**Kick-off: mecanum-wheeled robot car for teaching programming**

Our customer rents class sets to schools, a week or two at a time. Pupils of 8 to 14 drive the car from a tablet over Wi-Fi, then program it. The units get dropped, leaned on and lent out again the next Monday. We plan 2,000 a year.

What it must do:
- Drive at 0.3 m/s or more on tables, hard floors and printed mats, and climb a 3 mm mat edge straight ahead with an accessory on top.
- Report each wheel's angle and motor current to the pupils' programs.
- Follow a printed black line, tell coloured cards apart under the car, and notice obstacles ahead, behind and on both sides.
- Show a colour, an arrow or a digit to pupils standing round it.
- Run 2.5 hours on a charge, and recharge within 10 hours from any 5 V USB-C source, down to a 0.5 A computer port.

What it must fit:
- A compartment of the rental case: at most 210 mm long, 150 mm wide and 95 mm high. Mass at most 650 g without an accessory.
- The customer's accessories, up to 0.3 kg. Each sits on top with four M3 screws on a 48 mm square. Between them it has two rounded feet, 26 x 16 mm and 2 mm high, 46 mm apart, and a central USB-C plug for 5 V and a serial line.

What it must stand:
- Falls from a 0.7 m table onto a hard floor.
- A child leaning on it with 200 N.
- Indoor use, IP20.

Between rentals, a technician must be able to clear hair out of the wheels and change the battery with hand screwdrivers only, without soldering or gluing.

The designer's answer:

## What the classroom asks of each wheel

I assume 0.54 kg for the car. With a 0.3 kg accessory that is 0.84 kg, or 0.84 × 9.81 / 4 = 2.1 N on each wheel.

- **Mat edge:** a 60 mm wheel meets a 3 mm step 13 mm ahead of its axle. It needs 2.1 N × 13 mm = 0.027 N m.
- **Leaning child:** the wheels stand 107 mm apart. A push on the deck's edge, 34 mm off centre above the front axle, puts 200 × (53.5 + 34) / 107 = 164 N on one wheel.
- **Fall:** 0.54 × 9.81 × 0.7 = 3.7 J, often on one wheel or a corner.

Leaning and falling size the wheels and their mounts. Driving hardly loads them.

## Three choices that set the layout

| Choice | Taken | Alternative | Why it loses |
|---|---|---|---|
| Wheel drive | A serial bus servo at each wheel | A small gearmotor with encoder | It fits the width, but takes about six wires each instead of three, and needs motor drivers and current sensing on our boards |
| Roller pins | Shut in between two screwed hubs | One-piece hub with pins pushed through | 36 pins need 72 oblique holes, or 144,000 a year, and each pin needs its own retention |
| Power and control | One board in the chassis, one under the deck, joined by one lead | A single board under the deck | 44 wires in ten plugs would cross into the cover each time it is opened |

The battery lies low in a keel between the axles. The servos stand at the four corners, and the power switch and both USB-C sockets face up through the deck.

## Speed picks the servo, not torque

The servo turns at 110 rpm, or 11.5 rad/s. On a 30 mm radius that is 0.35 m/s. A 50 mm wheel would reach only 0.29 m/s.

| Per wheel | Needed | Available |
|---|---|---|
| Torque | 0.027 N m at the mat edge | 0.15 N m rated, 0.44 N m at stall |
| Supply at stall | 1.2 A | 3 A for each pair of servos |
| Tilt on the output from the weight | 2.1 N × 14 mm = 0.03 N m | Ball bearings in the servo, load limit not known yet |

The 25-tooth output fits a brass coupler. At stall its teeth carry 440 N mm / 2.35 mm = 187 N. They are only 0.25 mm high, so I don't mould them into the plastic hub. The coupler's 8 mm hexagon spreads the torque into the ABS.

## Wheels that open for cleaning

Nine rollers stand at 45° on a 24 mm radius. Between its rounded ends each covers 2 × atan(8.4 / 24) = 38.6° of the 40° pitch, so the wheel rolls almost without a gap.

Each roller has a PP core under a TPE tyre and runs dry on a 2 mm hardened pin. The lugs that hold the pin are 25.6 mm apart. At 164 N in the middle the pin sees 164 × 25.6 / 4 = 1,050 N mm, or 1,340 MPa; a through-hardened pin (ISO 8734 type A, at least 550 HV) stands about 1,800 MPa. A 1.5 mm pin would see 3,170 MPa.

The pins lie in blind pockets that open toward the joint between the hubs. The mould forms them without slides, and three screws free all nine rollers.

## Keeping part of a child's weight off the servo

A slotted tube on the chassis reaches into each wheel's barrel with 0.4 mm of clearance. Under overload the wheel lands on it. Two rails and a cross rib lie 0.1 mm under each servo case, so the ear screws don't take the wheel's moment alone.

## Seeing the mat, the room and the class

Three line sensors look down with their faces 6 mm above the floor. A colour sensor looks through a tube that shuts out its own lamps. A skirt shades them all and ends 5 mm above the floor, 2 mm clear of the mat edge.

Four range sensors look out through windows in the seam between cover and chassis.

The display has 52 lights in an 8 x 8 field with cut corners, and 24 in a ring. A digit 4 wide and 8 high fits the field.

## Pieces and how they are made

At 2,000 cars a year, small injection moulds suit the plastic pieces.

| Piece | Count | Material | Process | What it asks of the shape |
|---|---|---|---|---|
| Chassis | 1 | ABS | Moulded | One slide a side forms wheel houses, servo windows and tubes |
| Cover | 1 | ABS | Moulded, lens hole milled | Sides lean 3°; fed through the lens hole |
| Lens | 1 | PC | Moulded | Gate at the hidden skirt |
| Light grid | 1 | ABS | Moulded, staked | Tapered light wells |
| Battery bridge | 1 | ABS | Moulded | Legs lean 3° |
| Battery pad | 1 | Foam | Die-cut | Flat |
| Outer and inner hubs | 4 + 4 | ABS | Moulded | Pockets open along the axle; two hands |
| Roller core | 36 | PP | Moulded | Parted at the belly |
| Roller tyre | 36 | TPE | Moulded over the core | Parted at the crown |
| Wheel coupler | 4 | Brass C360 | Turned, broached | Hexagon bar; groove for chips |
| Circuit boards | 8 | FR4 | Etched, machine-placed | Plugs within reach |

Bought: servos, battery pack, USB-C sockets, slide switch, dowel pins, M3 inserts, screws and washers.

## Power and leads

The pack has two lithium polymer cells: 7.4 V × 1.8 Ah = 13.3 Wh. At an assumed 5 W that gives 2.7 hours. A 0.5 A computer port gives 2.5 W, so a charge takes 5.3 hours before losses.

The chassis leads plug into the top of the drive board. A 20-wire trunk about 150 mm long goes on to the main board, so the cover can lie beside the chassis while still connected. No lead crosses a moving joint.

## Assembly and service

1. Build the wheels aside: rollers into the outer hub, then inner hub and three screws.
2. Set the inserts into the cover from outside, then turn it over and fit lens, light board and main board.
3. Screw the floor board into the chassis, slide in the range boards, and fit the servos from outside, each with its address already set.
4. Lay in the battery, screw down its bridge and the drive board, and plug in the leads.
5. Plug in the trunk, lower the cover and drive four screws from below.
6. Push on couplers and wheels, with one screw each.

For a new battery, the technician removes four cover screws, unplugs the trunk and the battery lead, slips the front leads out of the bridge's cleat and removes two bridge screws. The pack lifts out between the drive board's arms. A wheel comes off with one screw and opens with three.

## Check against the brief

| Target | Verdict |
|---|---|
| 210 x 150 x 95 mm | Met: 187 x 132 x 83.5 mm |
| 650 g | 540 g estimated; to be weighed |
| 0.3 m/s | Met: 0.35 m/s unloaded. Even a drag of a fifth of the weight takes only 0.4 N × 30 mm = 0.012 N m a wheel, 3% of stall torque, which leaves 0.34 m/s |
| 3 mm mat edge | Clearance and torque met; grip to be tested |
| Wheel angle and current | Met: the servos report both |
| Line, colours, obstacles | Sensors provided; to be tested on real mats |
| Colour, arrow, digit | Met: 52 colour lights in the field |
| Wi-Fi, programming, serial line to the accessory | Planned on the main board's ESP32-S3; circuit and software still to be worked out |
| 2.5 h run | 2.7 h calculated; little margin, to be tested. Above 13.3 / 2.5 = 5.3 W the lights must be dimmed or the pack enlarged |
| 10 h charge | 5.3 h before losses; to be tested |
| Accessory fit | M3 inserts on 48 mm and USB-C between them match. Dishes of the feet's own size would jam: I assume errors of 0.1 mm a side in the feet, in the dishes and in the spacing of each, and 0.2 mm of play in the accessory's screw holes, together 4 × 0.1 + 0.2 = 0.6 mm, and 0.2 mm in height. The dishes are 27.5 x 17.5 mm and 2.3 mm deep, which leaves 0.75 mm a side and 0.3 mm below; fit to be tested before release. The lens and its collar reach 4.5 mm into the screw square and stand up to 4 mm above the deck: the customer must confirm that the accessories clear them, and that the feet are domed like the dishes |
| 0.3 kg accessory | Drive torque met; mounting to be tested |
| 0.7 m falls | Open: the battery bridge's span must get thicker first (see below), then to be tested |
| 200 N lean | Pins hold for a push on the deck; a push straight on one wheel, the pin pockets, the servo bearings, the deck and the lens, whose board hangs on three screws, to be tested |
| IP20 | Met: no opening passes a 12.5 mm ball |
| Hand-tool service | Met: screws and plugs only |
| 2,000 a year | Met by moulding; not costed |

Weak spots that stay open:
- The tubes in the wheels relieve the servos only in part. I estimate a third of the load at most, so the output bearings still see most of a fall. The servo's maker must name their load limit; if it is too low, the 0.4 mm gap has to shrink.
- The battery bridge is 3 mm ABS and must catch the pack in an upside-down fall. The pack brings 0.074 × 9.81 × 0.7 = 0.51 J; stopped over an assumed 3 mm, it presses with 170 N on average. Through the 30 mm pad this bends the 36 mm span with 170 × (36 / 4 - 30 / 8) = 890 N mm. At 1.6 mm that would be 130 MPa, and ABS stands about 40 MPa; at 3 mm it is 37 MPa. The two bridge screws are 9.5 mm long, to reach as deep through the thicker feet. If the foam and the bridge give like a spring, the force peaks at twice the average, which makes 74 MPa by this sum. The bridge's legs take part of the bending, which the sum leaves out, but I can't show a margin, and a harder stop loads the bridge still more. So the span must get thicker: 5 mm would bring the peak to 74 × (3 / 5)² = 27 MPa if the pack still stops over 3 mm, but isn't in the model yet. A pack that breaks loose can be pierced, catch fire and burn a pupil, so before release the bridge and its screws must hold the pack in upside-down drop tests from 0.7 m.
- Hub and cover screws form their threads in ABS, so the number of openings they stand has to be tested.
- The open rollers collect hair. They are easy to clean, not sealed.

design.py (build123d, millimetres) builds the pieces and their assembly, and ends with product, the parts list, where each made piece names the folder of its shop programs. Its other words: bodies: what moves as one, the first standing still; joins: how the copies of a body hold; joints: a tree, each at 0 in the pose drawn; holds_by: the pair that keeps a setting, or hand, or load; rolls: how it runs on the floor; cables: drawn only; order: each copy with the way it comes from, and how far; show: about six seconds of the product at work; set: formed after fitting; along: threaded on before the wire is fixed; yearly: how many are made in a year; spec: the ratings, loads, sizes and flows of such a product; drives: what moves each axis; tools: tool points with their payload. Part 1 of 2:

FILE: design.py
"""A classroom robot on four mecanum wheels. The nose points to -y; the origin lies on the floor amid the wheels."""
from functools import cache
from math import cos, hypot, radians, sin, sqrt, tan

from build123d import *


# ---- Body
WALL, RIB, DRAFT = 2, 1.2, 1
NOSE_Y, NOSE_R = -50, 34  # round ends of the deck
TAIL_Y, TAIL_R = 55.5, 27.5
FLANK_R = 600  # touches both round ends
DECK_Z, SHOULDER_Z, HEM_Z, EDGE_Z = 79.5, 72, 31.7, 23.5
SHOULDER = 7.8  # width of the chamfer round the deck
COVER_LEAN, CHASSIS_LEAN = 3, 5
CREASE_R, EDGE_R = 1.5, 2.5
SEAM = 0.2  # gap between cover and chassis
# front (-1) and rear (1) arch: centre, radius, where its outer leg meets the hem, lean of that leg
ARCHES = {-1: (48.5, 33.6, 77.5, 10), 1: (47, 32.2, 68, 18)}
ARCH_Z, ARCH_INNER_LEAN, ARCH_KNEE_R, ARCH_FLARE_R = 34, 13, 14, 10
WELL_X, WELL_RIM, WELL_COVE = 33.5, 1.6, 7  # floor, rim and cove of the wheel houses
KEEL_W, KEEL_L, KEEL_R, KEEL_Z, KEEL_LEAN = 58, 122, 6, 12, 35
CEILING_Z, FLOOR_Z, SHELF_Z = DECK_Z - WALL, KEEL_Z + WALL, EDGE_Z + WALL

# ---- Deck
INSERT_PITCH, INSERT_D, INSERT_L = 48, 4, 4
PORT_L, PORT_W, CHARGE_PORT_Y = 9.6, 3.8, 56
SWITCH_Y, SWITCH_SLOT_L, SWITCH_SLOT_W = 43.5, 9, 4
DISH_X, DISH_L, DISH_W, DISH_DEPTH, DIMPLE_D = 23, 27.5, 17.5, 2.3, 3  # leaves an accessory's feet 0.75 a side and 0.3 below
COLLAR_R, COLLAR_H = 30.5, 1
WINDOW_L, WINDOW_H, WINDOW_Z = 9, 3.2, 32.1  # the range sensors look through the seam

# ---- Light display
LENS_R, LENS_TOP_Z, LENS_FIELD_R, LENS_FIELD_Z, LENS_WALL = 28.5, 83.5, 20.5, 82, 1.4
LENS_HOLE = 2 * LENS_R + 0.3
GRID_R, GRID_PITCH, GRID_CELLS, GRID_WEB = 20.3, 4.4, 8, 1
RING_R, RING_LIGHTS = 23.8, 24
GRID_PEG_AT, GRID_PEG_D, GRID_PEG_HOLE = 13.7, 1.6, 1.8
GRID_HEAD_D, GRID_HEAD_H = 2.8, 0.8  # the pegs are staked under the light board
LIGHT_BOARD_R, LIGHT_BOARD_TOP, LENS_PLAY = 30.3, 71, 0.2
LIGHT_SCREW_R, LIGHT_SCREW_ANGLES, LIGHT_EAR_R = 33, (25, 155, 270), 3.2

# ---- Wheels: z is the axle, outward from the wheel's middle
WHEEL_R, WHEEL_W, AXLE_Y, TRACK_X = 30, 25, 48, 53.5
ROLLERS, ROLLER_ANGLE, ROLLER_ORBIT, ROLLER_L = 9, 45, 24, 24.5
FLANGE_R, FLANGE_T, FLANGE_CHAMFER = 28.2, 2, (1.5, 1.2)
NOTCH_R, NOTCH_FROM, NOTCH_TO, NOTCH_CORNER, NOTCH_RAKE = 21.6, 1.2, 7.8, 1.8, 2.2
LUG_TIP, LUG_LAND, LUG_TAIL = 2.3, 1.6, 17.5  # from the pin's axis to the lug's tip; the flat there; where the lug's back runs into the flange
CONE_R, CONE_DEPTH, BORE_R = 19, 6.5, 7
BARREL_R, BARREL_WALL = 17, 1.5
JOINT_Z = -0.5  # where the two hubs meet
HUB_SCREW_R, HUB_SCREW_ANGLES, HUB_PILOT = 12, (0, 120, 240), 0.7
PIN_D, PIN_L, PIN_CHAMFER, PIN_FLOAT = 2, 30, 0.2, 0.15  # ISO 8734; it floats so far toward each end
OUTER_POCKET, INNER_POCKET, POCKET_FLARE = 1.96, 2.06, 0.25  # the outer hub pinches the pins, so that the rollers stand in it until the wheel is shut
CORE_BORE, CORE_END_D, CORE_MID_D, CORE_L, ROLLER_PLAY = 2.15, 5.2, 7, 25, 0.6
FACE_Z = WHEEL_W / 2
PIN_SEAT = (CORE_L + ROLLER_PLAY) / 2
# name, side, end, hand of the rollers, angle at which it stands
WHEELS = [("front right", -1, -1, -1, 10), ("rear left", 1, 1, -1, 0), ("front left", 1, -1, 1, -2), ("rear right", -1, 1, 1, -7)]

# ---- Drive
SERVO_L, SERVO_W, SERVO_AXIS = 23.2, 12.1, 6  # case; its output lies SERVO_AXIS from the nearer end
SERVO_UP, SERVO_DOWN, SERVO_SHAFT = 6, 21.5, 4  # case above and below the ears' underside; output inside the case
SERVO_EARS, SERVO_EAR_T, SERVO_HOLES = 32, 1.6, 28
SERVO_PLAY, CRADLE_PLAY, CRADLE_X, CRADLE_PITCH = 0.25, 0.1, 14.5, 14  # play at the case's ends and sides; cross rib and rails under it
SPLINE_D, SPLINE_ROOT, SPLINE_TEETH, SPLINE_L, SPLINE_PLAY = 4.95, 4.45, 25, 3.5, 0.03  # 25T servo spline
COUPLER_AF, COUPLER_SOCKET, COUPLER_SLEEVE_D, COUPLER_BORE, COUPLER_CHAMFER = 8, 3.2, 4.6, 2.2, 0.3
SOCKET_MOUTH_D, RELIEF_D, RELIEF_W = 5.4, 6.4, 0.5  # lead-in of the spline's socket; groove at its floor for the broach's chips
HEX_BOSS_L, HEX_FLOOR, CLAMP_GAP = 7, 3.6, 0.2  # the sleeve ends short of the outer hub, so that the wheel screw clamps both hubs
CRUSH_AF, CRUSH_D, CRUSH_PITCH, CRUSH_L = 7.92, 1, 2.6, 4  # two ribs on each flat of the hub's hexagon take up its play
WASHER_D, WASHER_T, WHEEL_SCREW_HOLE = 6, 0.8, 2.4
STUB_GAP, STUB_WALL, STUB_END_X = 0.4, 1.5, 48.2
SERVO_MID = SERVO_L / 2 - SERVO_AXIS
COUPLER_Z = WELL_X + SERVO_UP + SPLINE_L - COUPLER_SOCKET - TRACK_X  # its inner end, in the wheel
COUPLER_HEX_L, COUPLER_L = JOINT_Z - HEX_FLOOR - COUPLER_Z, JOINT_Z - CLAMP_GAP - COUPLER_Z

# ---- Inside
SMALL_PILOT, SMALL_CLEAR, SMALL_BOSS_D, SMALL_DEPTH = 1.75, 2.5, 4.4, 7  # for thread-forming screws of 2.2
LARGE_PILOT, LARGE_CLEAR, LARGE_BOSS_D, LARGE_DEPTH = 2.3, 3.4, 5.8, 12  # for thread-forming screws of 2.9
TOWERS = [(x * side, y) for x, y in ((21, -77), (16, 78.5)) for side in (-1, 1)]
TOWER_Z, TOWER_BORE, TOWER_WALL, TOWER_CUP = 64.5, 6.4, 1.5, 1.5
BOARD_T, BOARD_HOLE = 1.6, 2.5
MAIN_BOARD_TOP = 70
MAIN_BOARD_EDGE = [(31, -16), (31, 50), (26, 68)]  # one half of the outline
MAIN_SCREWS = [(x * side, y) for x, y in ((11, -11), (14, 54)) for side in (-1, 1)]
MAIN_SOCKETS = {"lights": (0, -11.5), "trunk": (-17.5, 31)}  # under the main board
DRIVE_BOARD_Z, DRIVE_BOARD_R = 39, 1.5  # over the rear servos; its two arms reach forward beside the battery
DRIVE_BOARD_EDGE = [(18.2, 35), (18.2, 11), (30.5, 11), (30.5, 62), (25, 70)]  # one half of the outline
DRIVE_SCREWS = [(x * side, y) for x, y in ((24.4, 21.5), (23.5, 64.5)) for side in (-1, 1)]
DRIVE_PROP, DRIVE_PROP_D = (0, 46), 3.4  # a post under the large plugs
SOCKETS = {"battery": (12.5, 41.5), "trunk": (-9, 40), "front right": (-26, 40), "front left": (26, 40), "rear right": (-12.5, 65.5), "rear left": (12.5, 65.5),
           "right": (-24.4, 14.8), "left": (24.4, 14.8), "nose": (-24.4, 29.5), "floor": (24.4, 29.5), "tail": (0, 65.5)}  # on the drive board
TRUNK_WAYS, TRUNK_PITCH = 10, 2  # JST PHD, two rows
BATTERY_PINS, BATTERY_PIN_PITCH, BATTERY_PIN_HOLE = 4, 3.96, 1.7  # JST VH
USB_L, USB_W, USB_H = 8.94, 3.16, 9.25  # USB Type-C receptacle, upright
USB_MOUTH, USB_TONGUE, USB_DEPTH = (8.34, 2.56), (6.69, 0.7), 6.2
SWITCH_L, SWITCH_W, SWITCH_H, SWITCH_TRAVEL, SWITCH_PIN_PITCH, SWITCH_PIN_HOLE = 12.7, 6.9, 8, 4, 4.7, 1.6
LEVER_L, LEVER_W, LEVER_H, SWITCH_PLAY = 4, 3, 4, 0.3
LIGHT_SOCKET = (0, 27)  # under the light board
FLOOR_BOARD_W, FLOOR_BOARD_L, FLOOR_BOARD_Y, FLOOR_BOARD_Z = 23, 28, -43, 13  # in a recess of the keel; it lifts out between the front servos
FLOOR_SCREWS, FLOOR_SOCKET, FLOOR_PLAY = [(-8.4, 10.9), (8.4, 10.9)], (0, 3.4), 0.4  # on the floor board
LINE_PITCH, LINE_Y, LINE_WINDOW, LINE_SENSOR_H = 7.5, -7, (6.3, 10.8), 7
LINE_SENSORS = [(k * LINE_PITCH, LINE_Y) for k in (-1, 0, 1)]
LINE_CLIP_PITCH, LINE_CLIP_HOLE = 3.8, 2.5
COLOUR_Y, COLOUR_WINDOW, BAFFLE_WALL, BAFFLE_Z = 5.5, 3.6, 1, 8.5  # the colour sensor looks down a tube that shuts out its own lamps
LAMP_X, LAMP_WINDOW = 5.2, (4, 4)
SKIRT_Z, SKIRT_WALL, SKIRT_LEAN, SPRUE_D = 5, 1.4, 2, 4.2  # the skirt shades the floor sensors; the chassis is fed at its rear wall
RANGE_W, RANGE_H, RANGE_T, RANGE_FOOT_Z, RANGE_SETBACK = 15, 16, 1, 27, 6.4  # setback: from the hem to the board's back
RANGE_SOCKET, RANGE_PLAY = (0, 11.5), 0.3
GUIDE_TOP_Z, GUIDE_GRIP, GUIDE_LEAD, GUIDE_LEAD_ANGLE = 38, 1.1, 1.5, 30
BATTERY_W, BATTERY_L, BATTERY_H, BATTERY_PLAY = 35, 52, 20.5, 0.5  # two cells 103450
BAY_TOP_Z, BAY_WALL, BAY_RETURN, BAY_LEAD = 34, 1.4, 12, 0.5  # walls round both ends of the pack
BATTERY_LEAD, BAY_NOTCH = (7, 29), 10  # where the lead leaves the pack's rear end (x, z); the notch for it
PAD_L, PAD_W, PAD_R, PAD_T, PAD_FITTED = 30, 14, 2, 4, 2.9  # the foam leaves the cells room to swell
BRIDGE_W, BRIDGE_SCREW_X, BRIDGE_FOOT_Z, BRIDGE_T, BRIDGE_LEAN, BRIDGE_BEND_R = 16, 25, 21, 3, 3, 0.8
CLEAT_L, CLEAT_W, CLEAT_SLOT, CLEAT_MOUTH = 35, 4, 8, 3  # a T on the bridge holds the leads from the front
BRIDGE_Z = FLOOR_Z + BATTERY_H + PAD_FITTED  # underside of the span

ON_BASE = (Align.CENTER, Align.CENTER, Align.MIN)
HANGING = (Align.CENTER, Align.CENTER, Align.MAX)


def slope(degrees):
    return tan(radians(degrees))


def polar(radius, degrees):
    return radius * cos(radians(degrees)), radius * sin(radians(degrees))


HEM = SHOULDER + (SHOULDER_Z - HEM_Z) * slope(COVER_LEAN)  # how far the hem stands out from the deck's edge
FLANK_Y = (NOSE_Y + TAIL_Y) / 2 + ((FLANK_R - NOSE_R) ** 2 - (FLANK_R - TAIL_R) ** 2) / (2 * (TAIL_Y - NOSE_Y))  # centre of the flank's arc
FLANK_X = -sqrt((FLANK_R - NOSE_R) ** 2 - (FLANK_Y - NOSE_Y) ** 2)


def flank_x(y, out):
    """Half the body's width at y, `out` beyond the deck's edge."""
    return FLANK_X + sqrt((FLANK_R + out) ** 2 - (y - FLANK_Y) ** 2)


# Where the range sensors sit in the hem; local y points outward.
STATIONS = {"nose": Location((0, NOSE_Y - NOSE_R - HEM, 0), (0, 0, 180)), "tail": Location((0, TAIL_Y + TAIL_R + HEM, 0)),
            "right": Location((-flank_x(0, HEM), 0, 0), (0, 0, 90)), "left": Location((flank_x(0, HEM), 0, 0), (0, 0, -90))}
RANGE_PLACES = {name: place * Plane((0, -RANGE_SETBACK, RANGE_FOOT_Z), x_dir=(-1, 0, 0), z_dir=(0, 1, 0)).location for name, place in STATIONS.items()}
PORTS = [Location((0, CHARGE_PORT_Y, 0)), Location((0, 0, 0), (0, 0, 90))]  # charging, accessories
SWITCH_PLACE = Location((0, SWITCH_Y, MAIN_BOARD_TOP), (0, 0, 90))
INSERTS = [(i * INSERT_PITCH / 2, j * INSERT_PITCH / 2) for j in (-1, 1) for i in (-1, 1)]
DISHES = [(-DISH_X, 0), (DISH_X, 0)]
LIGHT_SCREWS = [polar(LIGHT_SCREW_R, a) for a in LIGHT_SCREW_ANGLES]
GRID_PEGS = [(-GRID_PEG_AT, GRID_PEG_AT), (GRID_PEG_AT, -GRID_PEG_AT)]
GRID_LINES = [(k - (GRID_CELLS - 1) / 2) * GRID_PITCH for k in range(GRID_CELLS)]
PIXELS = [(x, y) for y in GRID_LINES for x in GRID_LINES if hypot(x, y) < GRID_R - GRID_PITCH * 0.7]
HUB_SCREWS = [polar(HUB_SCREW_R, a) for a in HUB_SCREW_ANGLES]
EAR_HOLES = [(SERVO_MID + k * SERVO_HOLES / 2, 0) for k in (-1, 1)]
SPRUE_AT = (0, FLOOR_BOARD_Y + FLOOR_BOARD_L / 2 + SKIRT_WALL / 2)
BRIDGE_SCREWS = [(-BRIDGE_SCREW_X, 0), (BRIDGE_SCREW_X, 0)]
# The ears' underside on the wheel house: z is the axle, outward, and x points to the robot's middle.
SERVO_PLACES = [Plane((side * WELL_X, end * AXLE_Y, WHEEL_R), x_dir=(0, -end, 0), z_dir=(side, 0, 0)).location for _, side, end, _, _ in WHEELS]
WHEEL_PLACES = [Plane((side * TRACK_X, end * AXLE_Y, WHEEL_R), x_dir=(0, 0, 1), z_dir=(side, 0, 0)).location * Rot(0, 0, angle) for _, side, end, _, angle in WHEELS]
UPSIDE_DOWN = Rot(180, 0, 0)


def roller_places(hand):
    """The rollers in their wheel: z runs along the pin, toward the outer hub."""
    return [Rot(0, 0, k * 360 / ROLLERS) * Pos(ROLLER_ORBIT, 0, 0) * Rot(-hand * ROLLER_ANGLE, 0, 0) for k in range(ROLLERS)]


ROLLER_PLACES = [place * roller for place, wheel in zip(WHEEL_PLACES, WHEELS) for roller in roller_places(wheel[3])]


# ---------------------------------------------------------------- shapes that several pieces share
def plan(z, out):
    """The egg-shaped outline at height z, `out` beyond the deck's edge."""
    def touch(centre_y, radius):
        y = centre_y + (centre_y - FLANK_Y) * (radius + out) / (FLANK_R - radius)
        return flank_x(y, out), y

    (x0, y0), (x1, y1) = touch(NOSE_Y, NOSE_R), touch(TAIL_Y, TAIL_R)
    with BuildSketch(Plane.XY.offset(z)) as outline:
        with BuildLine():
            ThreePointArc((-x0, y0), (0, NOSE_Y - NOSE_R - out), (x0, y0))
            ThreePointArc((x0, y0), (flank_x(0, out), 0), (x1, y1))
            ThreePointArc((x1, y1), (0, TAIL_Y + TAIL_R + out), (-x1, y1))
            ThreePointArc((-x1, y1), (-flank_x(0, out), 0), (-x0, y0))
        make_face()
    return outline.sketch


def hull(*levels):
    """A solid through outlines (z, out)."""
    with BuildPart() as solid:
        loft([plan(*level) for level in levels], ruled=True)
    return solid.part


def section(*corners):
    """Half a section through a round piece, from corners (r, z)."""
    with BuildSketch(Plane.XZ) as half:
        with BuildLine():
            Polyline(*corners, close=True)
        make_face()
    return half.sketch


def post(d, z0, z1, draft=DRAFT):
    """A round post or hole that is d across at z0 and widens toward z1."""
    r0, r1 = d / 2, d / 2 + abs(z1 - z0) * slope(draft)
    with BuildPart() as solid:
        with Locations((0, 0, min(z0, z1))):
            Cone(*((r0, r1) if z1 > z0 else (r1, r0)), abs(z1 - z0), align=ON_BASE)
    return solid.part


def pilot(d, mouth, bottom):
    """A cored hole for a thread-forming screw, d across at half its depth."""
    return post(d - abs(mouth - bottom) * slope(DRAFT * 0.6), bottom, mouth, DRAFT * 0.6)


def slab(width, length, z0, z1, draft=DRAFT * 0.6):
    """A rib or groove that is width x length at z0 and widens toward z1."""
    more = 2 * abs(z1 - z0) * slope(draft)
    with BuildPart() as solid:
        with BuildSketch(Plane.XY.offset(z0)):
            Rectangle(width, length)
        with BuildSketch(Plane.XY.offset(z1)):
            Rectangle(width + more, length + more)
        loft(ruled=True)
    return solid.part


@cache
def skin(inset=0):
    """The cover's outside, carried on below the hem; with an inset, the room under it."""
    run = SHOULDER / (DECK_Z - SHOULDER_Z)
    side = lambda z: SHOULDER + (SHOULDER_Z - z) * slope(COVER_LEAN) - inset
    bevel = lambda z: (DECK_Z - z) * run - inset * hypot(1, run)
    shoulder_z = SHOULDER_Z - (side(SHOULDER_Z) - bevel(SHOULDER_Z)) / (run - slope(COVER_LEAN))
    with BuildPart() as solid:
        add(hull((EDGE_Z, side(EDGE_Z)), (shoulder_z, side(shoulder_z)), (DECK_Z - inset, bevel(DECK_Z - inset))))
        fillet(solid.edges().filter_by(GeomType.CIRCLE).filter_by_position(Axis.Z, HEM_Z, DECK_Z + 1), CREASE_R)
    return solid.part


def arch(end, grow):
    """Side view (y, z) of the arch over the front (-1) or rear (1) wheels, open toward the floor."""
    centre, radius, foot, lean = ARCHES[end]
    y, r = end * centre, radius + grow
    across, rise = polar(r, ARCH_INNER_LEAN)
    spread = across + (ARCH_Z + rise) * slope(ARCH_INNER_LEAN)
    leg = lambda z: end * (foot + grow / cos(radians(lean)) - (z - HEM_Z) * slope(lean))
    with BuildSketch() as outline:
        with BuildLine():
            ThreePointArc((y - across, ARCH_Z + rise), (y, ARCH_Z + r), (y + across, ARCH_Z + rise))
            Polyline((y + across, ARCH_Z + rise), (y + spread, 0), (y - spread, 0), (y - across, ARCH_Z + rise))
        make_face()
        with BuildLine():  # the straight leg toward nose or tail
            Polyline((leg(-1), -1), (leg(DECK_Z), DECK_Z), (0, DECK_Z), (0, -1), close=True)
        make_face(mode=Mode.INTERSECT)
        fillet(outline.vertices().sort_by(Axis.Y)[-1], ARCH_KNEE_R + grow)
    return outline.sketch


@cache
def below_seam(grow=0):
    """All that lies under the cover's lower edge, across the whole width."""
    reach = 150
    with BuildPart() as solid:
        with BuildSketch(Plane.YZ) as view:
            Rectangle(2 * reach, HEM_Z + grow, align=(Align.CENTER, Align.MIN))
            add([arch(-1, grow), arch(1, grow)])
            fillet(view.vertices().filter_by(lambda v: abs(v.Y - HEM_Z - grow) < 0.01 and abs(v.X) < reach - 1), ARCH_FLARE_R - grow)
        extrude(amount=reach, both=True)
    return solid.part


@cache
def wells():
    """The hollows in which the four wheels stand."""
    with BuildPart() as solid:
        for end in ARCHES:
            extrude(Plane.YZ.offset(WELL_X) * arch(end, -WELL_RIM), amount=WHEEL_W, dir=(1, 0, 0))
        fillet(solid.edges().group_by(Axis.X)[0].filter_by_position(Axis.Z, 1, DECK_Z), WELL_COVE)
        mirror(about=Plane.YZ)
    return solid.part


def house_backs():
    """The wheel houses as the inside of the chassis sees them, leaning out for draft."""
    with BuildPart() as solid:
        for end in ARCHES:
            extrude(Plane.YZ * arch(end, 0.5), amount=TRACK_X, dir=(1, 0, 0))
        split(bisect_by=Plane((WELL_X - WALL, 0, ARCH_Z + 10), z_dir=(1, 0, -slope(DRAFT * 0.7))))
        fillet(solid.faces().sort_by(Axis.X)[:2].edges().filter_by_position(Axis.Z, 1, DECK_Z), WELL_COVE - 3)
        mirror(about=Plane.YZ)
    return solid.part


def keel(inset):
    """The keel from its bottom up to the chassis's shelf; with an inset, the room in it."""
    with BuildPart() as solid:
        for z in (KEEL_Z + inset, EDGE_Z + inset):
            out = (z - KEEL_Z) * slope(KEEL_LEAN) - inset / cos(radians(KEEL_LEAN))
            with BuildSketch(Plane.XY.offset(z)):
                RectangleRounded(KEEL_W + 2 * out, KEEL_L + 2 * out, KEEL_R + out)
        loft(ruled=True)
        fillet(solid.edges().group_by(Axis.Z)[0], EDGE_R + 1 - inset)
    return solid.part


@cache
def windows():
    """The four slots in the seam through which the range sensors look."""
    with BuildPart() as solid:
        with BuildSketch(*[Plane(place * Pos(0, 1, WINDOW_Z) * Rot(90, 0, 0)) for place in STATIONS.values()]):
            RectangleRounded(WINDOW_L, WINDOW_H, 1)
        extrude(amount=WALL + 2.5)
    return solid.part


def dish(grow):
    """An oval hollow in the deck that seats an accessory."""
    cross_r, long_r = (((size / 2) ** 2 + DISH_DEPTH**2) / (2 * DISH_DEPTH) for size in (DISH_W, DISH_L))
    axis_z = DECK_Z - DISH_DEPTH + cross_r
    with BuildPart() as solid:
        with BuildSketch(Plane.XY.offset(axis_z)):
            with Locations((cross_r - long_r, 0)):
                Circle(long_r + grow)
            Rectangle(long_r, 1.6 * DISH_L, align=(Align.MIN, Align.CENTER), mode=Mode.INTERSECT)
        revolve(axis=Axis((0, 0, axis_z), (0, 1, 0)), revolution_arc=180)
        split(bisect_by=Plane.XY.offset(DECK_Z + 0.8 - grow), keep=Keep.BOTTOM)
    return solid.part


def serration(d, root, teeth):
    """The corners of a spline or a straight knurl."""
    return [polar((root if k % 2 else d) / 2, k * 180 / teeth) for k in range(2 * teeth)]


def spline_corners(play=0):
    """The outline of the servo's spline."""
    return serration(SPLINE_D + 2 * play, SPLINE_ROOT + 2 * play, SPLINE_TEETH)


# ---------------------------------------------------------------- body
@cache
def make_cover():
    with BuildPart() as fittings:
        with Locations(*[place * Pos(0, -RANGE_SETBACK + 2, 0) for place in STATIONS.values()]):  # ribs keep the range boards down
            add(slab(RIB - 0.3, 5, RANGE_FOOT_Z + RANGE_H + RANGE_PLAY, DECK_Z))
        with Locations(*TOWERS):
            add(post(LARGE_BOSS_D, TOWER_Z, DECK_Z))
        with Locations(*MAIN_SCREWS):
            add(post(SMALL_BOSS_D, MAIN_BOARD_TOP, DECK_Z))
        with Locations(*[(x, NOSE_Y + y) for x, y in LIGHT_SCREWS]):
            add(post(SMALL_BOSS_D, LIGHT_BOARD_TOP, DECK_Z))
        with Locations(*INSERTS):
            add(post(INSERT_D + 3.6, DECK_Z - INSERT_L - 2.4, DECK_Z))
        with Locations(*DISHES):
            add(dish(WALL))
    with BuildPart() as room:
        add(skin(WALL))
        add(fittings.part, mode=Mode.SUBTRACT)
    with BuildPart() as openings:
        with Locations((0, NOSE_Y)):
            add(post(LENS_HOLE, DECK_Z + COLLAR_H, CEILING_Z - 0.1))
        with Locations(*DISHES):
            add(dish(0))
            add(post(DIMPLE_D, DECK_Z - DISH_DEPTH - 0.7, DECK_Z))
        with BuildSketch(Plane.XY.offset(DECK_Z)):
            with Locations(*PORTS):
                SlotOverall(PORT_L, PORT_W)
            with Locations((0, SWITCH_Y)):
                RectangleRounded(SWITCH_SLOT_W, SWITCH_SLOT_L, 0.8)
        extrude(amount=-WALL)
        with Locations(SWITCH_PLACE):  # a pocket under the deck steadies the switch's frame
            add(slab(SWITCH_L + 2 * SWITCH_PLAY, SWITCH_W + 2 * SWITCH_PLAY, SWITCH_H + SWITCH_PLAY, SWITCH_H - 1, 3))
        with Locations(*[(x, y, DECK_Z) for x, y in INSERTS]):
            Cylinder(INSERT_D / 2, INSERT_L + 1, align=HANGING)
        with Locations(*TOWERS):
            add(pilot(LARGE_PILOT, TOWER_Z, TOWER_Z + LARGE_DEPTH))
        with Locations(*MAIN_SCREWS):
            add(pilot(SMALL_PILOT, MAIN_BOARD_TOP, CEILING_Z))
        with Locations(*[(x, NOSE_Y + y) for x, y in LIGHT_SCREWS]):
            add(pilot(SMALL_PILOT, LIGHT_BOARD_TOP, LIGHT_BOARD_TOP + SMALL_DEPTH))
        add(windows())
    with BuildPart() as cover:
        add(skin())
        with Locations((0, NOSE_Y, DECK_Z)):  # collar round the lens
            Cone(COLLAR_R, COLLAR_R - COLLAR_H, COLLAR_H, align=ON_BASE)
        add(below_seam(SEAM), mode=Mode.SUBTRACT)
        add(room.part, mode=Mode.SUBTRACT)
        add(openings.part, mode=Mode.SUBTRACT)
    return cover.part


@cache
def servo_openings():
    """A window with a lead-in and two pilot holes in each wheel house"""
    with BuildPart() as window:
        for z, lead_in in ((0, 0.8), (-0.4, 0), (-WALL - 0.5, 0)):
            with BuildSketch(Plane.XY.offset(z)):
                RectangleRounded(SERVO_L + 2 * SERVO_PLAY, SERVO_W + 2 * CRADLE_PLAY + lead_in, 0.5)
        loft(ruled=True)
    with BuildPart() as solid:
        with Locations(*[place * Pos(SERVO_MID, 0) for place in SERVO_PLACES]):
            add(window.part)
        with Locations(*[place * Pos(*hole) for place in SERVO_PLACES for hole in EAR_HOLES]):
            add(pilot(SMALL_PILOT, 0, -SMALL_DEPTH))
    return solid.part


@cache
def stubs():
    """A tube round each servo, slotted for its case. The wheel runs clear of it, and lands on it under overload"""
    height, outer = STUB_END_X - WELL_X, BARREL_R - BARREL_WALL + 0.05 - STUB_GAP
    taper, inner = height * slope(DRAFT * 0.6), outer - STUB_WALL
    with BuildPart() as stub:
        revolve(section((inner - taper, 0), (outer + taper, 0), (outer, height - 0.4), (outer - 0.4, height), (inner, height)), Axis.Z)
        with Locations((BARREL_R, 0)):
            add(slab(2 * BARREL_R, SERVO_W + 1.4, 0, height), mode=Mode.SUBTRACT)
    with BuildPart() as solid:
        with Locations(*SERVO_PLACES):
            add(stub.part)
    return solid.part


def battery_bay():
    """Walls of the pack's full height round both its ends, with a lead-in"""
    width, length = BATTERY_W + 2 * BATTERY_PLAY, BATTERY_L + 2 * BATTERY_PLAY
    taper = 2 * (BAY_TOP_Z - FLOOR_Z) * slope(DRAFT * 0.55)
    with BuildPart() as bay:
        add(slab(width + 2 * BAY_WALL, length + 2 * BAY_WALL, BAY_TOP_Z, KEEL_Z, DRAFT * 0.55))
        for z, more in ((KEEL_Z, -taper), (BAY_TOP_Z - 2 * BAY_LEAD, 0), (BAY_TOP_Z, 2 * BAY_LEAD)):
            with BuildSketch(Plane.XY.offset(z)):
                Rectangle(width + more, length + more)
        loft(ruled=True, mode=Mode.SUBTRACT)
        add(slab(2 * width, length - 2 * BAY_RETURN, KEEL_Z, BAY_TOP_Z), mode=Mode.SUBTRACT)
        with Locations((BATTERY_LEAD[0], length / 2)):
            add(slab(BAY_NOTCH, 4 * BAY_WALL, BATTERY_LEAD[1] - 2, BAY_TOP_Z, 3), mode=Mode.SUBTRACT)
    return bay.part


def cradles():
    """Two rails and a cross rib under each servo take the wheel's moment off its ear screws; the cross rib also props the battery's wall"""
    top, middle = WHEEL_R - SERVO_W / 2 - CRADLE_PLAY, AXLE_Y - SERVO_MID
    near, far = BATTERY_L / 2 + BATTERY_PLAY + BAY_WALL / 2, middle + CRADLE_PITCH / 2 + RIB
    with BuildPart() as ribs:
        with Locations(((CRADLE_X + WELL_X) / 2, middle)):
            with GridLocations(0, CRADLE_PITCH, 1, 2):
                add(slab(WELL_X - CRADLE_X, RIB, top, KEEL_Z))
        with Locations((CRADLE_X, (near + far) / 2)):
            add(slab(RIB, far - near, top, KEEL_Z))
        mirror(about=Plane.YZ)
        mirror(about=Plane.XZ)
    return ribs.part


def sensor_skirt():
    """Under the floor board: a cell for each line sensor, a room for the lamps, and the colour sensor's tube"""
    roof = FLOOR_BOARD_Z - WALL
    cells_end = LINE_Y + LINE_WINDOW[1] / 2 + 0.2
    with BuildPart() as hollow:
        add(slab(FLOOR_BOARD_W, FLOOR_BOARD_L, roof, SKIRT_Z - 1))
        with Locations((0, cells_end + RIB / 2)):
            add(slab(2 * FLOOR_BOARD_W, RIB - 0.2, SKIRT_Z, FLOOR_BOARD_Z), mode=Mode.SUBTRACT)
        with Locations((0, cells_end + RIB / 2 - FLOOR_BOARD_L / 2)):
            with GridLocations(LINE_PITCH, 0, 2, 1):
                add(slab(RIB - 0.25, FLOOR_BOARD_L, SKIRT_Z, FLOOR_BOARD_Z), mode=Mode.SUBTRACT)
        with Locations((0, COLOUR_Y)):
            add(slab(*[COLOUR_WINDOW + 2 * BAFFLE_WALL] * 2, BAFFLE_Z, FLOOR_BOARD_Z), mode=Mode.SUBTRACT)
        for x, y in FLOOR_SCREWS:  # the bosses fill the rear corners
            with Locations((x * (1 + 1 / abs(x)), y + 1)):
                add(slab(SMALL_BOSS_D + 1.6, SMALL_BOSS_D + 1.6, SKIRT_Z, FLOOR_BOARD_Z), mode=Mode.SUBTRACT)
    with BuildPart() as skirt:
        with Locations((0, FLOOR_BOARD_Y)):
            add(slab(FLOOR_BOARD_W + 2 * SKIRT_WALL, FLOOR_BOARD_L + 2 * SKIRT_WALL, SKIRT_Z, FLOOR_BOARD_Z, SKIRT_LEAN))
        fillet(skirt.edges().group_by(Axis.Z)[1], 2 * SKIRT_WALL)
        with Locations((0, FLOOR_BOARD_Y)):
            add(hollow.part, mode=Mode.SUBTRACT)
        with Locations(SPRUE_AT):
            add(post(SPRUE_D, SKIRT_Z, FLOOR_BOARD_Z))
    return skirt.part


@cache
def make_chassis():
    edge, inside = HEM - (HEM_Z - EDGE_Z) * slope(CHASSIS_LEAN), HEM - WALL - SEAM
    on_floor_board = lambda spots: [(x, FLOOR_BOARD_Y + y) for x, y in spots]
    lead_in = lambda z: (z, inside - (GUIDE_TOP_Z - HEM_Z) * slope(COVER_LEAN) - GUIDE_LEAD + (GUIDE_TOP_Z - z) * slope(GUIDE_LEAD_ANGLE))
    with BuildPart() as guides:  # grooved posts for the range boards; their bevels lead the cover's hem to its seat
        with Locations(*STATIONS.values()):
            with GridLocations(RANGE_W + 0.3, 0, 2, 1):
                with Locations((0, -(RANGE_SETBACK + RIB) / 2)):
                    add(slab(2 * GUIDE_GRIP + 0.3, RANGE_SETBACK + RIB, GUIDE_TOP_Z, EDGE_Z))
        add(hull(lead_in(KEEL_Z), lead_in(GUIDE_TOP_Z + 1)), mode=Mode.INTERSECT)
        with Locations(*[place * Pos(0, -RANGE_SETBACK + RANGE_T / 2, 0) for place in STATIONS.values()]):
            add(slab(RANGE_W + RANGE_PLAY, RANGE_T + RANGE_PLAY, RANGE_FOOT_Z, GUIDE_TOP_Z + 1), mode=Mode.SUBTRACT)
    with BuildPart() as fittings:
        add([guides.part, battery_bay(), cradles()])
        with Locations(*TOWERS):
            add(post(TOWER_BORE + 2 * TOWER_WALL, TOWER_Z + TOWER_CUP, EDGE_Z, DRAFT * 0.8))
        with Locations(*[(side * WELL_X, end * (AXLE_Y - x)) for _, side, end, _, _ in WHEELS for x, _ in EAR_HOLES]):  # pillars behind the servos' ears
            add(slab(2 * SMALL_DEPTH - 0.6, SMALL_BOSS_D - 0.6, WHEEL_R + SMALL_BOSS_D / 2, KEEL_Z))
        with Locations(*BRIDGE_SCREWS):
            add(post(SMALL_BOSS_D, BRIDGE_FOOT_Z, KEEL_Z))
        with Locations(*DRIVE_SCREWS):
            add(post(SMALL_BOSS_D, DRIVE_BOARD_Z, KEEL_Z, DRAFT * 0.55))
        with Locations(DRIVE_PROP):
            add(post(DRIVE_PROP_D, DRIVE_BOARD_Z, KEEL_Z, DRAFT * 0.55))
    with BuildPart() as room:
        add(hull((SHELF_Z, inside), (DECK_Z, inside + (DECK_Z - SHELF_Z) * slope(DRAFT))))
        fillet(room.edges().group_by(Axis.Z)[0], EDGE_R - WALL + 0.5)
        add(keel(WALL))
        add(house_backs(), mode=Mode.SUBTRACT)
        add(fittings.part, mode=Mode.SUBTRACT)
    with BuildPart() as openings:
        with Locations(*TOWERS):
            add(post(TOWER_BORE, TOWER_Z - WALL, EDGE_Z - 1, DRAFT * 0.8))
            add(post(LARGE_BOSS_D + 0.3, TOWER_Z, TOWER_Z + TOWER_CUP, 10))
        with Locations(*[(x, y, TOWER_Z) for x, y in TOWERS]):
            Cylinder(LARGE_CLEAR / 2, WALL, align=HANGING)
        with Locations(*[(x, y, BRIDGE_FOOT_Z) for x, y in BRIDGE_SCREWS], *[(x, y, DRIVE_BOARD_Z) for x, y in DRIVE_SCREWS],
                       *[(x, y, FLOOR_BOARD_Z) for x, y in on_floor_board(FLOOR_SCREWS)]):
            add(pilot(SMALL_PILOT, 0, -SMALL_DEPTH))
        with Locations((0, FLOOR_BOARD_Y)):
            add(slab(FLOOR_BOARD_W + FLOOR_PLAY, FLOOR_BOARD_L + FLOOR_PLAY, FLOOR_BOARD_Z, FLOOR_Z + 1, 10))
        with Locations(*on_floor_board(LINE_SENSORS)):
            add(slab(*LINE_WINDOW, FLOOR_BOARD_Z, FLOOR_BOARD_Z - WALL))
        with Locations(*on_floor_board([(-LAMP_X, COLOUR_Y), (LAMP_X, COLOUR_Y)])):
            add(slab(*LAMP_WINDOW, FLOOR_BOARD_Z, FLOOR_BOARD_Z - WALL, 5))
        with Locations(*on_floor_board([(0, COLOUR_Y)])):
            add(slab(COLOUR_WINDOW, COLOUR_WINDOW, BAFFLE_Z, FLOOR_BOARD_Z, -DRAFT * 0.6))
        add([windows(), servo_openings()])
    with BuildPart() as outside:
        add(hull((EDGE_Z, edge), (HEM_Z, HEM), (SHOULDER_Z, SHOULDER)))
        fillet(outside.edges().group_by(Axis.Z)[0], EDGE_R)
        add(keel(0))
        add(below_seam(), mode=Mode.INTERSECT)
    with BuildPart() as chassis:
        add(outside.part)
        add(hull((HEM_Z, inside), (SHOULDER_Z, SHOULDER - WALL - SEAM)))  # stock for what rises inside the cover
        add(wells(), mode=Mode.SUBTRACT)
        add(room.part, mode=Mode.SUBTRACT)
        add([stubs(), sensor_skirt()])
        add(openings.part, mode=Mode.SUBTRACT)
    return chassis.part


@cache
def make_lens():
    """A clear cap: a raised ring round a flat field, and a skirt that the deck holds down on the light board."""
    top, field, step = LENS_TOP_Z - LIGHT_BOARD_TOP, LENS_FIELD_Z - LIGHT_BOARD_TOP, CEILING_Z - LIGHT_BOARD_TOP - LENS_PLAY
    inside = LENS_R - LENS_WALL
    with BuildPart() as lens:
        with BuildSketch(Plane.XZ) as half:
            with BuildLine():
                Polyline((0, field), (LENS_FIELD_R, field), (LENS_FIELD_R + 3, top), (LENS_R - 2, top), (LENS_R - 0.1, top - 2), (LENS_R, step),
                         (LIGHT_BOARD_R - 0.1, step), (LIGHT_BOARD_R, 0), (LIGHT_BOARD_R - LENS_WALL, 0), (LIGHT_BOARD_R - LENS_WALL - 0.1, step - LENS_WALL),
                         (inside, step - LENS_WALL), (inside - 0.1, top - 2.6), (inside - 1.2, top - LENS_WALL), (LENS_FIELD_R + 3.3, top - LENS_WALL),
                         (LENS_FIELD_R + 0.3, field - LENS_WALL), (0, field - LENS_WALL), close=True)
            make_face()
            fillet(half.vertices().filter_by(lambda v: v.X > 1 and v.Y > step + 1), 1.5)
        revolve(axis=Axis.Z)
    return lens.part


@cache
def grid_moulding(peg_l):
    """The light grid with straight pegs of this length."""
    height, cell = LENS_FIELD_Z - LENS_WALL - LIGHT_BOARD_TOP - LENS_PLAY, GRID_PITCH - GRID_WEB
    with BuildPart() as cells:  # a light well over each pixel; those that the rim cuts stay dark
        with GridLocations(GRID_PITCH, GRID_PITCH, GRID_CELLS, GRID_CELLS):
            add(slab(cell, cell, height, 0, -DRAFT * 0.6))
        add(post(2 * (GRID_R - GRID_WEB), height, 0, -DRAFT), mode=Mode.INTERSECT)
    with BuildPart() as grid:
        add(post(2 * GRID_R, height, 0))
        add(cells.part, mode=Mode.SUBTRACT)
        with Locations(*GRID_PEGS):
            Cylinder(GRID_PEG_D / 2, peg_l, align=HANGING)
        chamfer(grid.edges().group_by(Axis.Z)[0], 0.3)
    return grid.part


def make_light_grid():
    with BuildPart() as grid:
        add(grid_moulding(BOARD_T + GRID_HEAD_H / 2))
        with Locations(*[(x, y, -BOARD_T) for x, y in GRID_PEGS]):  # heads as staked
            Cylinder(GRID_HEAD_D / 2, GRID_HEAD_H, align=HANGING)
    return grid.part


def bridge_line(up=0):
    """The bridge's underside (x, z), or its top with up = its thickness; z = 0 under the feet."""
    span, height, foot = BATTERY_W / 2 + BATTERY_PLAY + up, BRIDGE_Z - BRIDGE_FOOT_Z, BRIDGE_SCREW_X + 3
    half = [(span, height + up), (span + height * slope(BRIDGE_LEAN), up), (foot, up)]
    return [(-x, z) for x, z in half[::-1]] + half


@cache
def make_battery_bridge():
    with BuildPart() as bridge:
        with BuildSketch(Plane.XZ) as hat:
            with BuildLine():
                Polyline(*bridge_line(), *bridge_line(BRIDGE_T)[::-1], close=True)
            make_face()
            fillet(hat.vertices().filter_by(lambda v: abs(v.X) < BRIDGE_SCREW_X), BRIDGE_BEND_R)
        extrude(amount=BRIDGE_W, both=True)
        add(slab(3 * BRIDGE_SCREW_X, BRIDGE_W, BRIDGE_Z - BRIDGE_FOOT_Z + BRIDGE_T, 0, BRIDGE_LEAN), mode=Mode.INTERSECT)
        with BuildSketch(Plane.XY.offset(BRIDGE_Z - BRIDGE_FOOT_Z)) as cleat:  # the leads slip in at its tips, and lie under its bar and over the span
            bar_y = -BRIDGE_W / 2 - CLEAT_SLOT - CLEAT_W
            with Locations((0, bar_y)):
                Rectangle(CLEAT_L, CLEAT_W, align=(Align.CENTER, Align.MIN))
                Rectangle(CLEAT_W, CLEAT_W + CLEAT_SLOT + 1, align=(Align.CENTER, Align.MIN))
                with GridLocations(CLEAT_L - CLEAT_W / 2, 0, 2, 1):
                    Rectangle(CLEAT_W / 2, CLEAT_W + CLEAT_SLOT - CLEAT_MOUTH, align=(Align.CENTER, Align.MIN))
            fillet(cleat.vertices(), 0.8)
        extrude(amount=BRIDGE_T)
        with Locations(*BRIDGE_SCREWS):
            Hole(SMALL_CLEAR / 2 + 0.1)
    return bridge.part


def make_battery_pad():
    with BuildPart() as pad:
        with BuildSketch():
            RectangleRounded(PAD_L, PAD_W, PAD_R)
        extrude(amount=PAD_T)
    return pad.part


# ---------------------------------------------------------------- wheels
@cache
def flange():
    """The notched rim of a right-hand hub, with a lug under it for each roller's pin. It faces +z."""
    under = FACE_Z - FLANGE_T
    seat_z, seat_y = polar(PIN_SEAT, ROLLER_ANGLE)
    on_seat = lambda z: (seat_y + (seat_z - z) / slope(ROLLER_ANGLE), z)
    tip_y, tip_z = on_seat(seat_z - LUG_TIP * sin(radians(ROLLER_ANGLE)))
    with BuildPart() as lug:
        with BuildSketch(Plane.YZ.offset(BARREL_R)):
            with BuildLine():
                Polyline(on_seat(under), (tip_y, tip_z), (tip_y + LUG_LAND, tip_z), (LUG_TAIL, under), close=True)
            make_face()
        extrude(amount=WHEEL_R - BARREL_R, dir=(1, 0, 0))
    with BuildPart() as notch:  # room for the roller's end, deeper toward the roller
        with BuildSketch(Plane.XY.offset(FACE_Z)) as outline:
            with Locations((BARREL_R, (NOTCH_FROM + NOTCH_TO) / 2)):
                Rectangle(WHEEL_R - BARREL_R, NOTCH_TO - NOTCH_FROM, align=(Align.MIN, Align.CENTER))
            Circle(NOTCH_R, mode=Mode.SUBTRACT)
            fillet(outline.vertices().sort_by(Axis.X)[:2], NOTCH_CORNER)
        extrude(amount=hypot(NOTCH_RAKE, FLANGE_T) + 1.8, dir=Vector(-NOTCH_RAKE, 0, -FLANGE_T).normalized())
    with BuildPart() as rim:
        with Locations((0, 0, under)):
            Cylinder(WHEEL_R + 5, FLANGE_T, align=ON_BASE)
        with PolarLocations(0, ROLLERS):
            add(lug.part)
        revolve(section((CONE_R, FACE_Z), (FLANGE_R - FLANGE_CHAMFER[0], FACE_Z), (FLANGE_R, FACE_Z - FLANGE_CHAMFER[1]), (FLANGE_R - 0.1, tip_z - 0.5),
                        (NOTCH_R + 2, tip_z - 0.5), (NOTCH_R + 1, under), (CONE_R, under)), Axis.Z, mode=Mode.INTERSECT)
        with PolarLocations(0, ROLLERS):
            add(notch.part, mode=Mode.SUBTRACT)
    return rim.part


def pin_pockets(width):
    """A blind pocket in each lug, open toward the other hub, so that the mould forms it. Once the hubs are screwed together,
    each pin lies corner to corner between the end walls of two pockets and has no way out"""
    half, reach = width / 2, LUG_TIP + 2
    wall_z, wall_y = polar(PIN_L / 2, ROLLER_ANGLE)
    wall_y += (PIN_D / 2 - PIN_CHAMFER + PIN_FLOAT) * cos(radians(ROLLER_ANGLE))
    with BuildPart() as pocket:
        with BuildSketch(Plane(roller_places(1)[0]).offset(PIN_SEAT - 1)):
            with BuildLine():
                ThreePointArc((-half, 0), (0, -half), (half, 0))
                Polyline((half, 0), (half + 0.02, PIN_D / 2), (half + POCKET_FLARE, LUG_TIP), (half + POCKET_FLARE + 0.04, reach), (-half - POCKET_FLARE - 0.04, reach),
                         (-half - POCKET_FLARE, LUG_TIP), (-half - 0.02, PIN_D / 2), (-half, 0))
            make_face()
        extrude(amount=PIN_L / 2 + PIN_FLOAT - PIN_SEAT + 1)
        split(bisect_by=Plane((0, wall_y, wall_z - PIN_D / 4), z_dir=(0, 1, slope(DRAFT))), keep=Keep.BOTTOM)
    with BuildPart() as pockets:
        with PolarLocations(0, ROLLERS):
            add(pocket.part)
    return pockets.part


def cone_z(r):
    """Height of the outer hub's cone at radius r."""
    return FACE_Z - (CONE_R - r) * CONE_DEPTH / (CONE_R - BORE_R)


@cache
def make_outer_hub_right_hand():
    back = lambda r: (r, cone_z(r) - FLANGE_T)
    # The hole passes only the screw: a wheel that is put on inside out stands off on the coupler's sleeve, and its screw doesn't reach.
    hole, floor, inside = WHEEL_SCREW_HOLE / 2, JOINT_Z + WALL, BARREL_R - BARREL_WALL
    with BuildPart() as bosses:  # their tips set the inner hub true
        with Locations(*HUB_SCREWS):
            add(post(SMALL_BOSS_D, JOINT_Z - HUB_PILOT, FACE_Z))
        with PolarLocations(HUB_SCREW_R, len(HUB_SCREWS)):
            add(slab(inside - BORE_R + 0.5, RIB - 0.2, JOINT_Z + 1, FACE_Z))
        revolve(section((BORE_R + 1, -WALL), (inside + 0.5, -WALL), *((r, cone_z(r) - 1) for r in (inside + 0.5, BORE_R + 1))), Axis.Z, mode=Mode.INTERSECT)
    with BuildPart() as hub:
        revolve(section((hole, JOINT_Z), (hole, floor), (BORE_R - 0.3, floor), (BORE_R, cone_z(BORE_R)), (CONE_R, FACE_Z), back(CONE_R), back(BARREL_R + 0.2),
                        (BARREL_R, JOINT_Z), (inside, JOINT_Z), back(inside - 0.15), back(BORE_R + BARREL_WALL), (BORE_R + BARREL_WALL - 0.2, JOINT_Z)), Axis.Z)
        add([flange(), bosses.part])
        add(pin_pockets(OUTER_POCKET), mode=Mode.SUBTRACT)
        with Locations(*[(x, y, JOINT_Z - HUB_PILOT) for x, y in HUB_SCREWS]):
            add(pilot(SMALL_PILOT, 0, SMALL_DEPTH + HUB_PILOT), mode=Mode.SUBTRACT)
    return hub.part


def make_outer_hub_left_hand():
    return mirror(make_outer_hub_right_hand(), about=Plane.XZ)


@cache
def make_inner_hub_right_hand():
    """Built with its face up."""
    joint, web, seat, under = -JOINT_Z, WALL - JOINT_Z, HEX_FLOOR - JOINT_Z, FACE_Z - FLANGE_T
    hole, inside, boss = COUPLER_SLEEVE_D / 2 + 0.1, BARREL_R - BARREL_WALL, COUPLER_AF / 2 + 2.2
    with BuildPart() as crush_rib:
        revolve(section((0, -0.5), (CRUSH_D / 2, -0.5), (CRUSH_D / 2, CRUSH_L), (CRUSH_D / 5, CRUSH_L + 2), (0, CRUSH_L + 2)), Axis.Z)
    with BuildPart() as hub:
        revolve(section((hole, joint), (BARREL_R, joint), (BARREL_R + 0.2, under), (CONE_R, under), (CONE_R, FACE_Z), (inside + 1, FACE_Z), (inside + 0.2, FACE_Z - 0.8),
                        (inside, web), (boss, web), (boss - 0.15, seat + HEX_BOSS_L), (hole + 0.1, seat + HEX_BOSS_L), (hole + 0.1, seat)), Axis.Z)
        add(flange())
        add(pin_pockets(INNER_POCKET), mode=Mode.SUBTRACT)
        for z, play in ((seat, 0.15), (seat + HEX_BOSS_L - 0.5, 0.3), (seat + HEX_BOSS_L, 0.9)):  # socket for the coupler, with a lead-in
            with BuildSketch(Plane.XY.offset(z)):
                RegularPolygon((COUPLER_AF + play) / 2, 6, major_radius=False)
        loft(ruled=True, mode=Mode.SUBTRACT)
        with Locations((0, 0, seat)):
            with PolarLocations((CRUSH_AF + CRUSH_D) / 2, 6, start_angle=30):
                with GridLocations(0, CRUSH_PITCH, 1, 2):
                    add(crush_rib.part)
        with Locations(*HUB_SCREWS):
            add(post(SMALL_BOSS_D + 0.1, joint + HUB_PILOT, joint, 20), mode=Mode.SUBTRACT)
            Hole(SMALL_CLEAR / 2)
    return hub.part


def make_inner_hub_left_hand():
    return mirror(make_inner_hub_right_hand(), about=Plane.XZ)


def tyre_r(z):
    """The roller's radius z from its middle, so that the wheel rolls on a true circle."""
    return WHEEL_R - hypot(ROLLER_ORBIT, z * sin(radians(ROLLER_ANGLE)))


@cache
def make_roller_core():  # its belly locks it in the tyre and shares the pin's bending
    with BuildPart() as core:
        Cone(CORE_MID_D / 2, CORE_END_D / 2, CORE_L / 2, align=ON_BASE)
        add(post(CORE_BORE, 0, CORE_L / 2, DRAFT * 0.55), mode=Mode.SUBTRACT)
        chamfer(core.edges().group_by(Axis.Z)[-1].sort_by(SortBy.RADIUS)[0], 0.3)
        mirror(about=Plane.XY)
    return core.part


@cache
def make_roller_tyre():
    end, lip, hollow = ROLLER_L / 2, 1, 1
    with BuildPart() as tyre:
        with BuildSketch(Plane.XZ) as half:
            with BuildLine():
                ThreePointArc((tyre_r(end), -end), (tyre_r(0), 0), (tyre_r(end), end))
                Polyline((tyre_r(end), end), (tyre_r(end) - lip, end), (CORE_END_D / 2 - 0.2, end - hollow), (CORE_END_D / 2 - 0.2, hollow - end),
                         (tyre_r(end) - lip, -end), (tyre_r(end), -end))
            make_face()
            fillet(half.vertices().group_by(Axis.X)[-1], 0.5)
        revolve(axis=Axis.Z)
        add(make_roller_core(), mode=Mode.SUBTRACT)
    return tyre.part

def make_wheel_coupler():
    corner, sleeve, bore, c = COUPLER_AF / sqrt(3), COUPLER_SLEEVE_D / 2, COUPLER_BORE / 2, COUPLER_CHAMFER
    with BuildPart() as coupler:
        with BuildSketch():
            RegularPolygon(COUPLER_AF / 2, 6, major_radius=False)
        extrude(amount=COUPLER_L)
        revolve(section((bore, 0), (corner - 2 * c, 0), (corner + c, 3 * c), (corner + c, COUPLER_HEX_L - 3 * c), (corner - 2 * c, COUPLER_HEX_L), (sleeve, COUPLER_HEX_L),
                        (sleeve, COUPLER_L - c), (sleeve - c, COUPLER_L), (bore, COUPLER_L)), Axis.Z, mode=Mode.INTERSECT)
        with BuildSketch():  # socket for the 25T servo spline
            Polygon(*spline_corners(SPLINE_PLAY), align=None)
        extrude(amount=COUPLER_SOCKET, mode=Mode.SUBTRACT)
        Cone(SOCKET_MOUTH_D / 2, bore, SOCKET_MOUTH_D / 2 - bore, align=ON_BASE, mode=Mode.SUBTRACT)
        with Locations((0, 0, COUPLER_SOCKET)):
            Cylinder(RELIEF_D / 2, RELIEF_W, align=HANGING, mode=Mode.SUBTRACT)
    return coupler.part


# ---------------------------------------------------------------- boards
def make_main_board():
    with BuildPart() as board:
        with BuildSketch():
            Polygon(*MAIN_BOARD_EDGE, *[(-x, y) for x, y in MAIN_BOARD_EDGE[::-1]], align=None)
            with Locations(*MAIN_SCREWS):
                Circle(BOARD_HOLE / 2, mode=Mode.SUBTRACT)
            with Locations(*[(0, SWITCH_Y + k * SWITCH_PIN_PITCH) for k in (-1, 0, 1)]):
                Circle(SWITCH_PIN_HOLE / 2, mode=Mode.SUBTRACT)
        extrude(amount=BOARD_T)
    return board.part


def make_drive_board():
    with BuildPart() as board:
        with BuildSketch() as outline:
            Polygon(*DRIVE_BOARD_EDGE, *[(-x, y) for x, y in DRIVE_BOARD_EDGE[::-1]], align=None)
            fillet(outline.vertices(), DRIVE_BOARD_R)
            with Locations(*DRIVE_SCREWS):
                Circle(BOARD_HOLE / 2, mode=Mode.SUBTRACT)
            with Locations(SOCKETS["battery"]):
                with GridLocations(BATTERY_PIN_PITCH, 0, BATTERY_PINS, 1):
                    Circle(BATTERY_PIN_HOLE / 2, mode=Mode.SUBTRACT)
        extrude(amount=BOARD_T)
    return board.part


def light_board_outline():
    with BuildSketch() as outline:
        Circle(LIGHT_BOARD_R)
        for angle in LIGHT_SCREW_ANGLES:  # ears for the screws
            with Locations(polar(LIGHT_SCREW_R - LIGHT_EAR_R, angle)):
                SlotCenterToCenter(2 * LIGHT_EAR_R, 2 * LIGHT_EAR_R, rotation=angle)
        fillet(outline.vertices().filter_by(lambda v: abs(hypot(v.X, v.Y) - LIGHT_BOARD_R) < 0.01 and v.X < LIGHT_BOARD_R - 0.01), 1)
    return outline.sketch


def make_light_board():
    with BuildPart() as board:
        extrude(light_board_outline(), amount=BOARD_T)
        with Locations(*LIGHT_SCREWS):
            Hole(BOARD_HOLE / 2)
        with Locations(*GRID_PEGS):
            Hole(GRID_PEG_HOLE / 2)
    return board.part


def make_floor_board():
    with BuildPart() as board:
        with BuildSketch():
            RectangleRounded(FLOOR_BOARD_W, FLOOR_BOARD_L, 2)
        extrude(amount=BOARD_T)
        with Locations(*FLOOR_SCREWS):
            Hole(BOARD_HOLE / 2)
        with Locations(*LINE_SENSORS):  # for the clips of the TCRT5000 sensors
            with GridLocations(LINE_CLIP_PITCH, 0, 2, 1):
                Hole(LINE_CLIP_HOLE / 2)
    return board.part


def make_range_board():
    with BuildPart() as board:
        Box(RANGE_W, RANGE_H, RANGE_T, align=(Align.CENTER, Align.MIN, Align.MIN))
    return board.part


# ---------------------------------------------------------------- bought
def make_servo_case():
    with BuildPart() as case:
        with BuildSketch(Plane.XY.offset(-SERVO_DOWN)):
            with Locations((SERVO_MID, 0)):
                RectangleRounded(SERVO_L, SERVO_W, 1)
        extrude(amount=SERVO_DOWN + SERVO_UP)
        with BuildSketch():
            with Locations((SERVO_MID, 0)):
                RectangleRounded(SERVO_EARS, SERVO_W - 2, 2)
            with Locations(*EAR_HOLES):
                Circle(SMALL_CLEAR / 2 - 0.1, mode=Mode.SUBTRACT)
        extrude(amount=SERVO_EAR_T)
        with Locations((0, 0, SERVO_UP)):  # bore for the output's shaft
            Hole(SPLINE_D / 2 + 0.05, SERVO_SHAFT)
    return case.part


def make_servo_output():
    with BuildPart() as output:
        Cylinder(SPLINE_D / 2, SERVO_SHAFT, align=HANGING)
        with BuildSketch():
            Polygon(*spline_corners(-0.01), align=None)
        extrude(amount=SPLINE_L)
        with Locations((0, 0, SPLINE_L)):
            Hole(1, SPLINE_L + 2)
    return output.part


def make_battery():
    with BuildPart() as pack:
        Box(BATTERY_W, BATTERY_L, BATTERY_H, align=ON_BASE)
        fillet(pack.edges().filter_by(Axis.Y), 2.5)
    return pack.part


def make_usb_socket():  # without its solder tails, legs and pegs
    with BuildPart() as socket:
        with BuildSketch():
            SlotOverall(USB_L, USB_W)
        extrude(amount=USB_H)
        with BuildSketch(Plane.XY.offset(USB_H)):
            SlotOverall(*USB_MOUTH)
        extrude(amount=-USB_DEPTH, mode=Mode.SUBTRACT)
        with Locations((0, 0, USB_H - USB_DEPTH)):
            Box(*USB_TONGUE, USB_DEPTH - 1.7, align=ON_BASE)
    return socket.part


def make_switch_body():
    with BuildPart() as body:
        Box(SWITCH_L, SWITCH_W, SWITCH_H, align=ON_BASE)
        with Locations((0, 0, SWITCH_H)):
            Box(LEVER_L + SWITCH_TRAVEL + 0.2, LEVER_W + 0.2, 2, mode=Mode.SUBTRACT)
        with GridLocations(SWITCH_PIN_PITCH, 0, 3, 1):
            Box(1.2, 0.4, 3.2, align=HANGING)
    return body.part


def make_switch_lever():
    with BuildPart() as lever:
        with Locations((-SWITCH_TRAVEL / 2, 0, SWITCH_H - 0.95)):
            Box(LEVER_L, LEVER_W, LEVER_H + 0.95, align=ON_BASE)
        chamfer(lever.edges().group_by(Axis.Z)[-1], 0.3)
    return lever.part


def pan_screw(d, length, head_d, head_h, point=0):
    """A pan head screw with a cross recess; a thread-forming one has a point."""
    with BuildPart() as screw:
        revolve(section((0, -length), (0.2 if point else d * 0.38, -length), (d / 2, -length + (point or d * 0.12)), (d / 2, 0), (head_d / 2, 0),
                        (head_d / 2, head_h * 0.5), (head_d * 0.32, head_h), (0, head_h)), Axis.Z)
        with Locations((0, 0, head_h)):
            Box(head_d * 0.5, d * 0.22, head_h, mode=Mode.SUBTRACT)
            Box(d * 0.22, head_d * 0.5, head_h, mode=Mode.SUBTRACT)
    return screw.part


def make_small_screw():
    return pan_screw(2.2, 8, 4.2, 1.8, 1.8)


def make_bridge_screw():
    return pan_screw(2.2, 9.5, 4.2, 1.8, 1.8)


def make_cover_screw():
    return pan_screw(2.9, 13, 5.5, 2.4, 2.3)


def make_wheel_screw():
    return pan_screw(2, 16, 4, 1.6)


def make_wheel_washer():
    with BuildPart() as washer:
        Cylinder(WASHER_D / 2, WASHER_T, align=ON_BASE)
        Hole(1.1)
    return washer.part


def make_roller_pin():
    with BuildPart() as pin:
        Cylinder(PIN_D / 2, PIN_L)
        chamfer(pin.edges().filter_by(GeomType.CIRCLE), PIN_CHAMFER)
    return pin.part


def make_insert():
    with BuildPart() as insert:
        Cylinder(INSERT_D / 2, INSERT_L, align=HANGING)
        Hole(1.5)
    return insert.part


if __name__ == "__main__":
    outer_left, outer_right = make_outer_hub_left_hand(), make_outer_hub_right_hand()
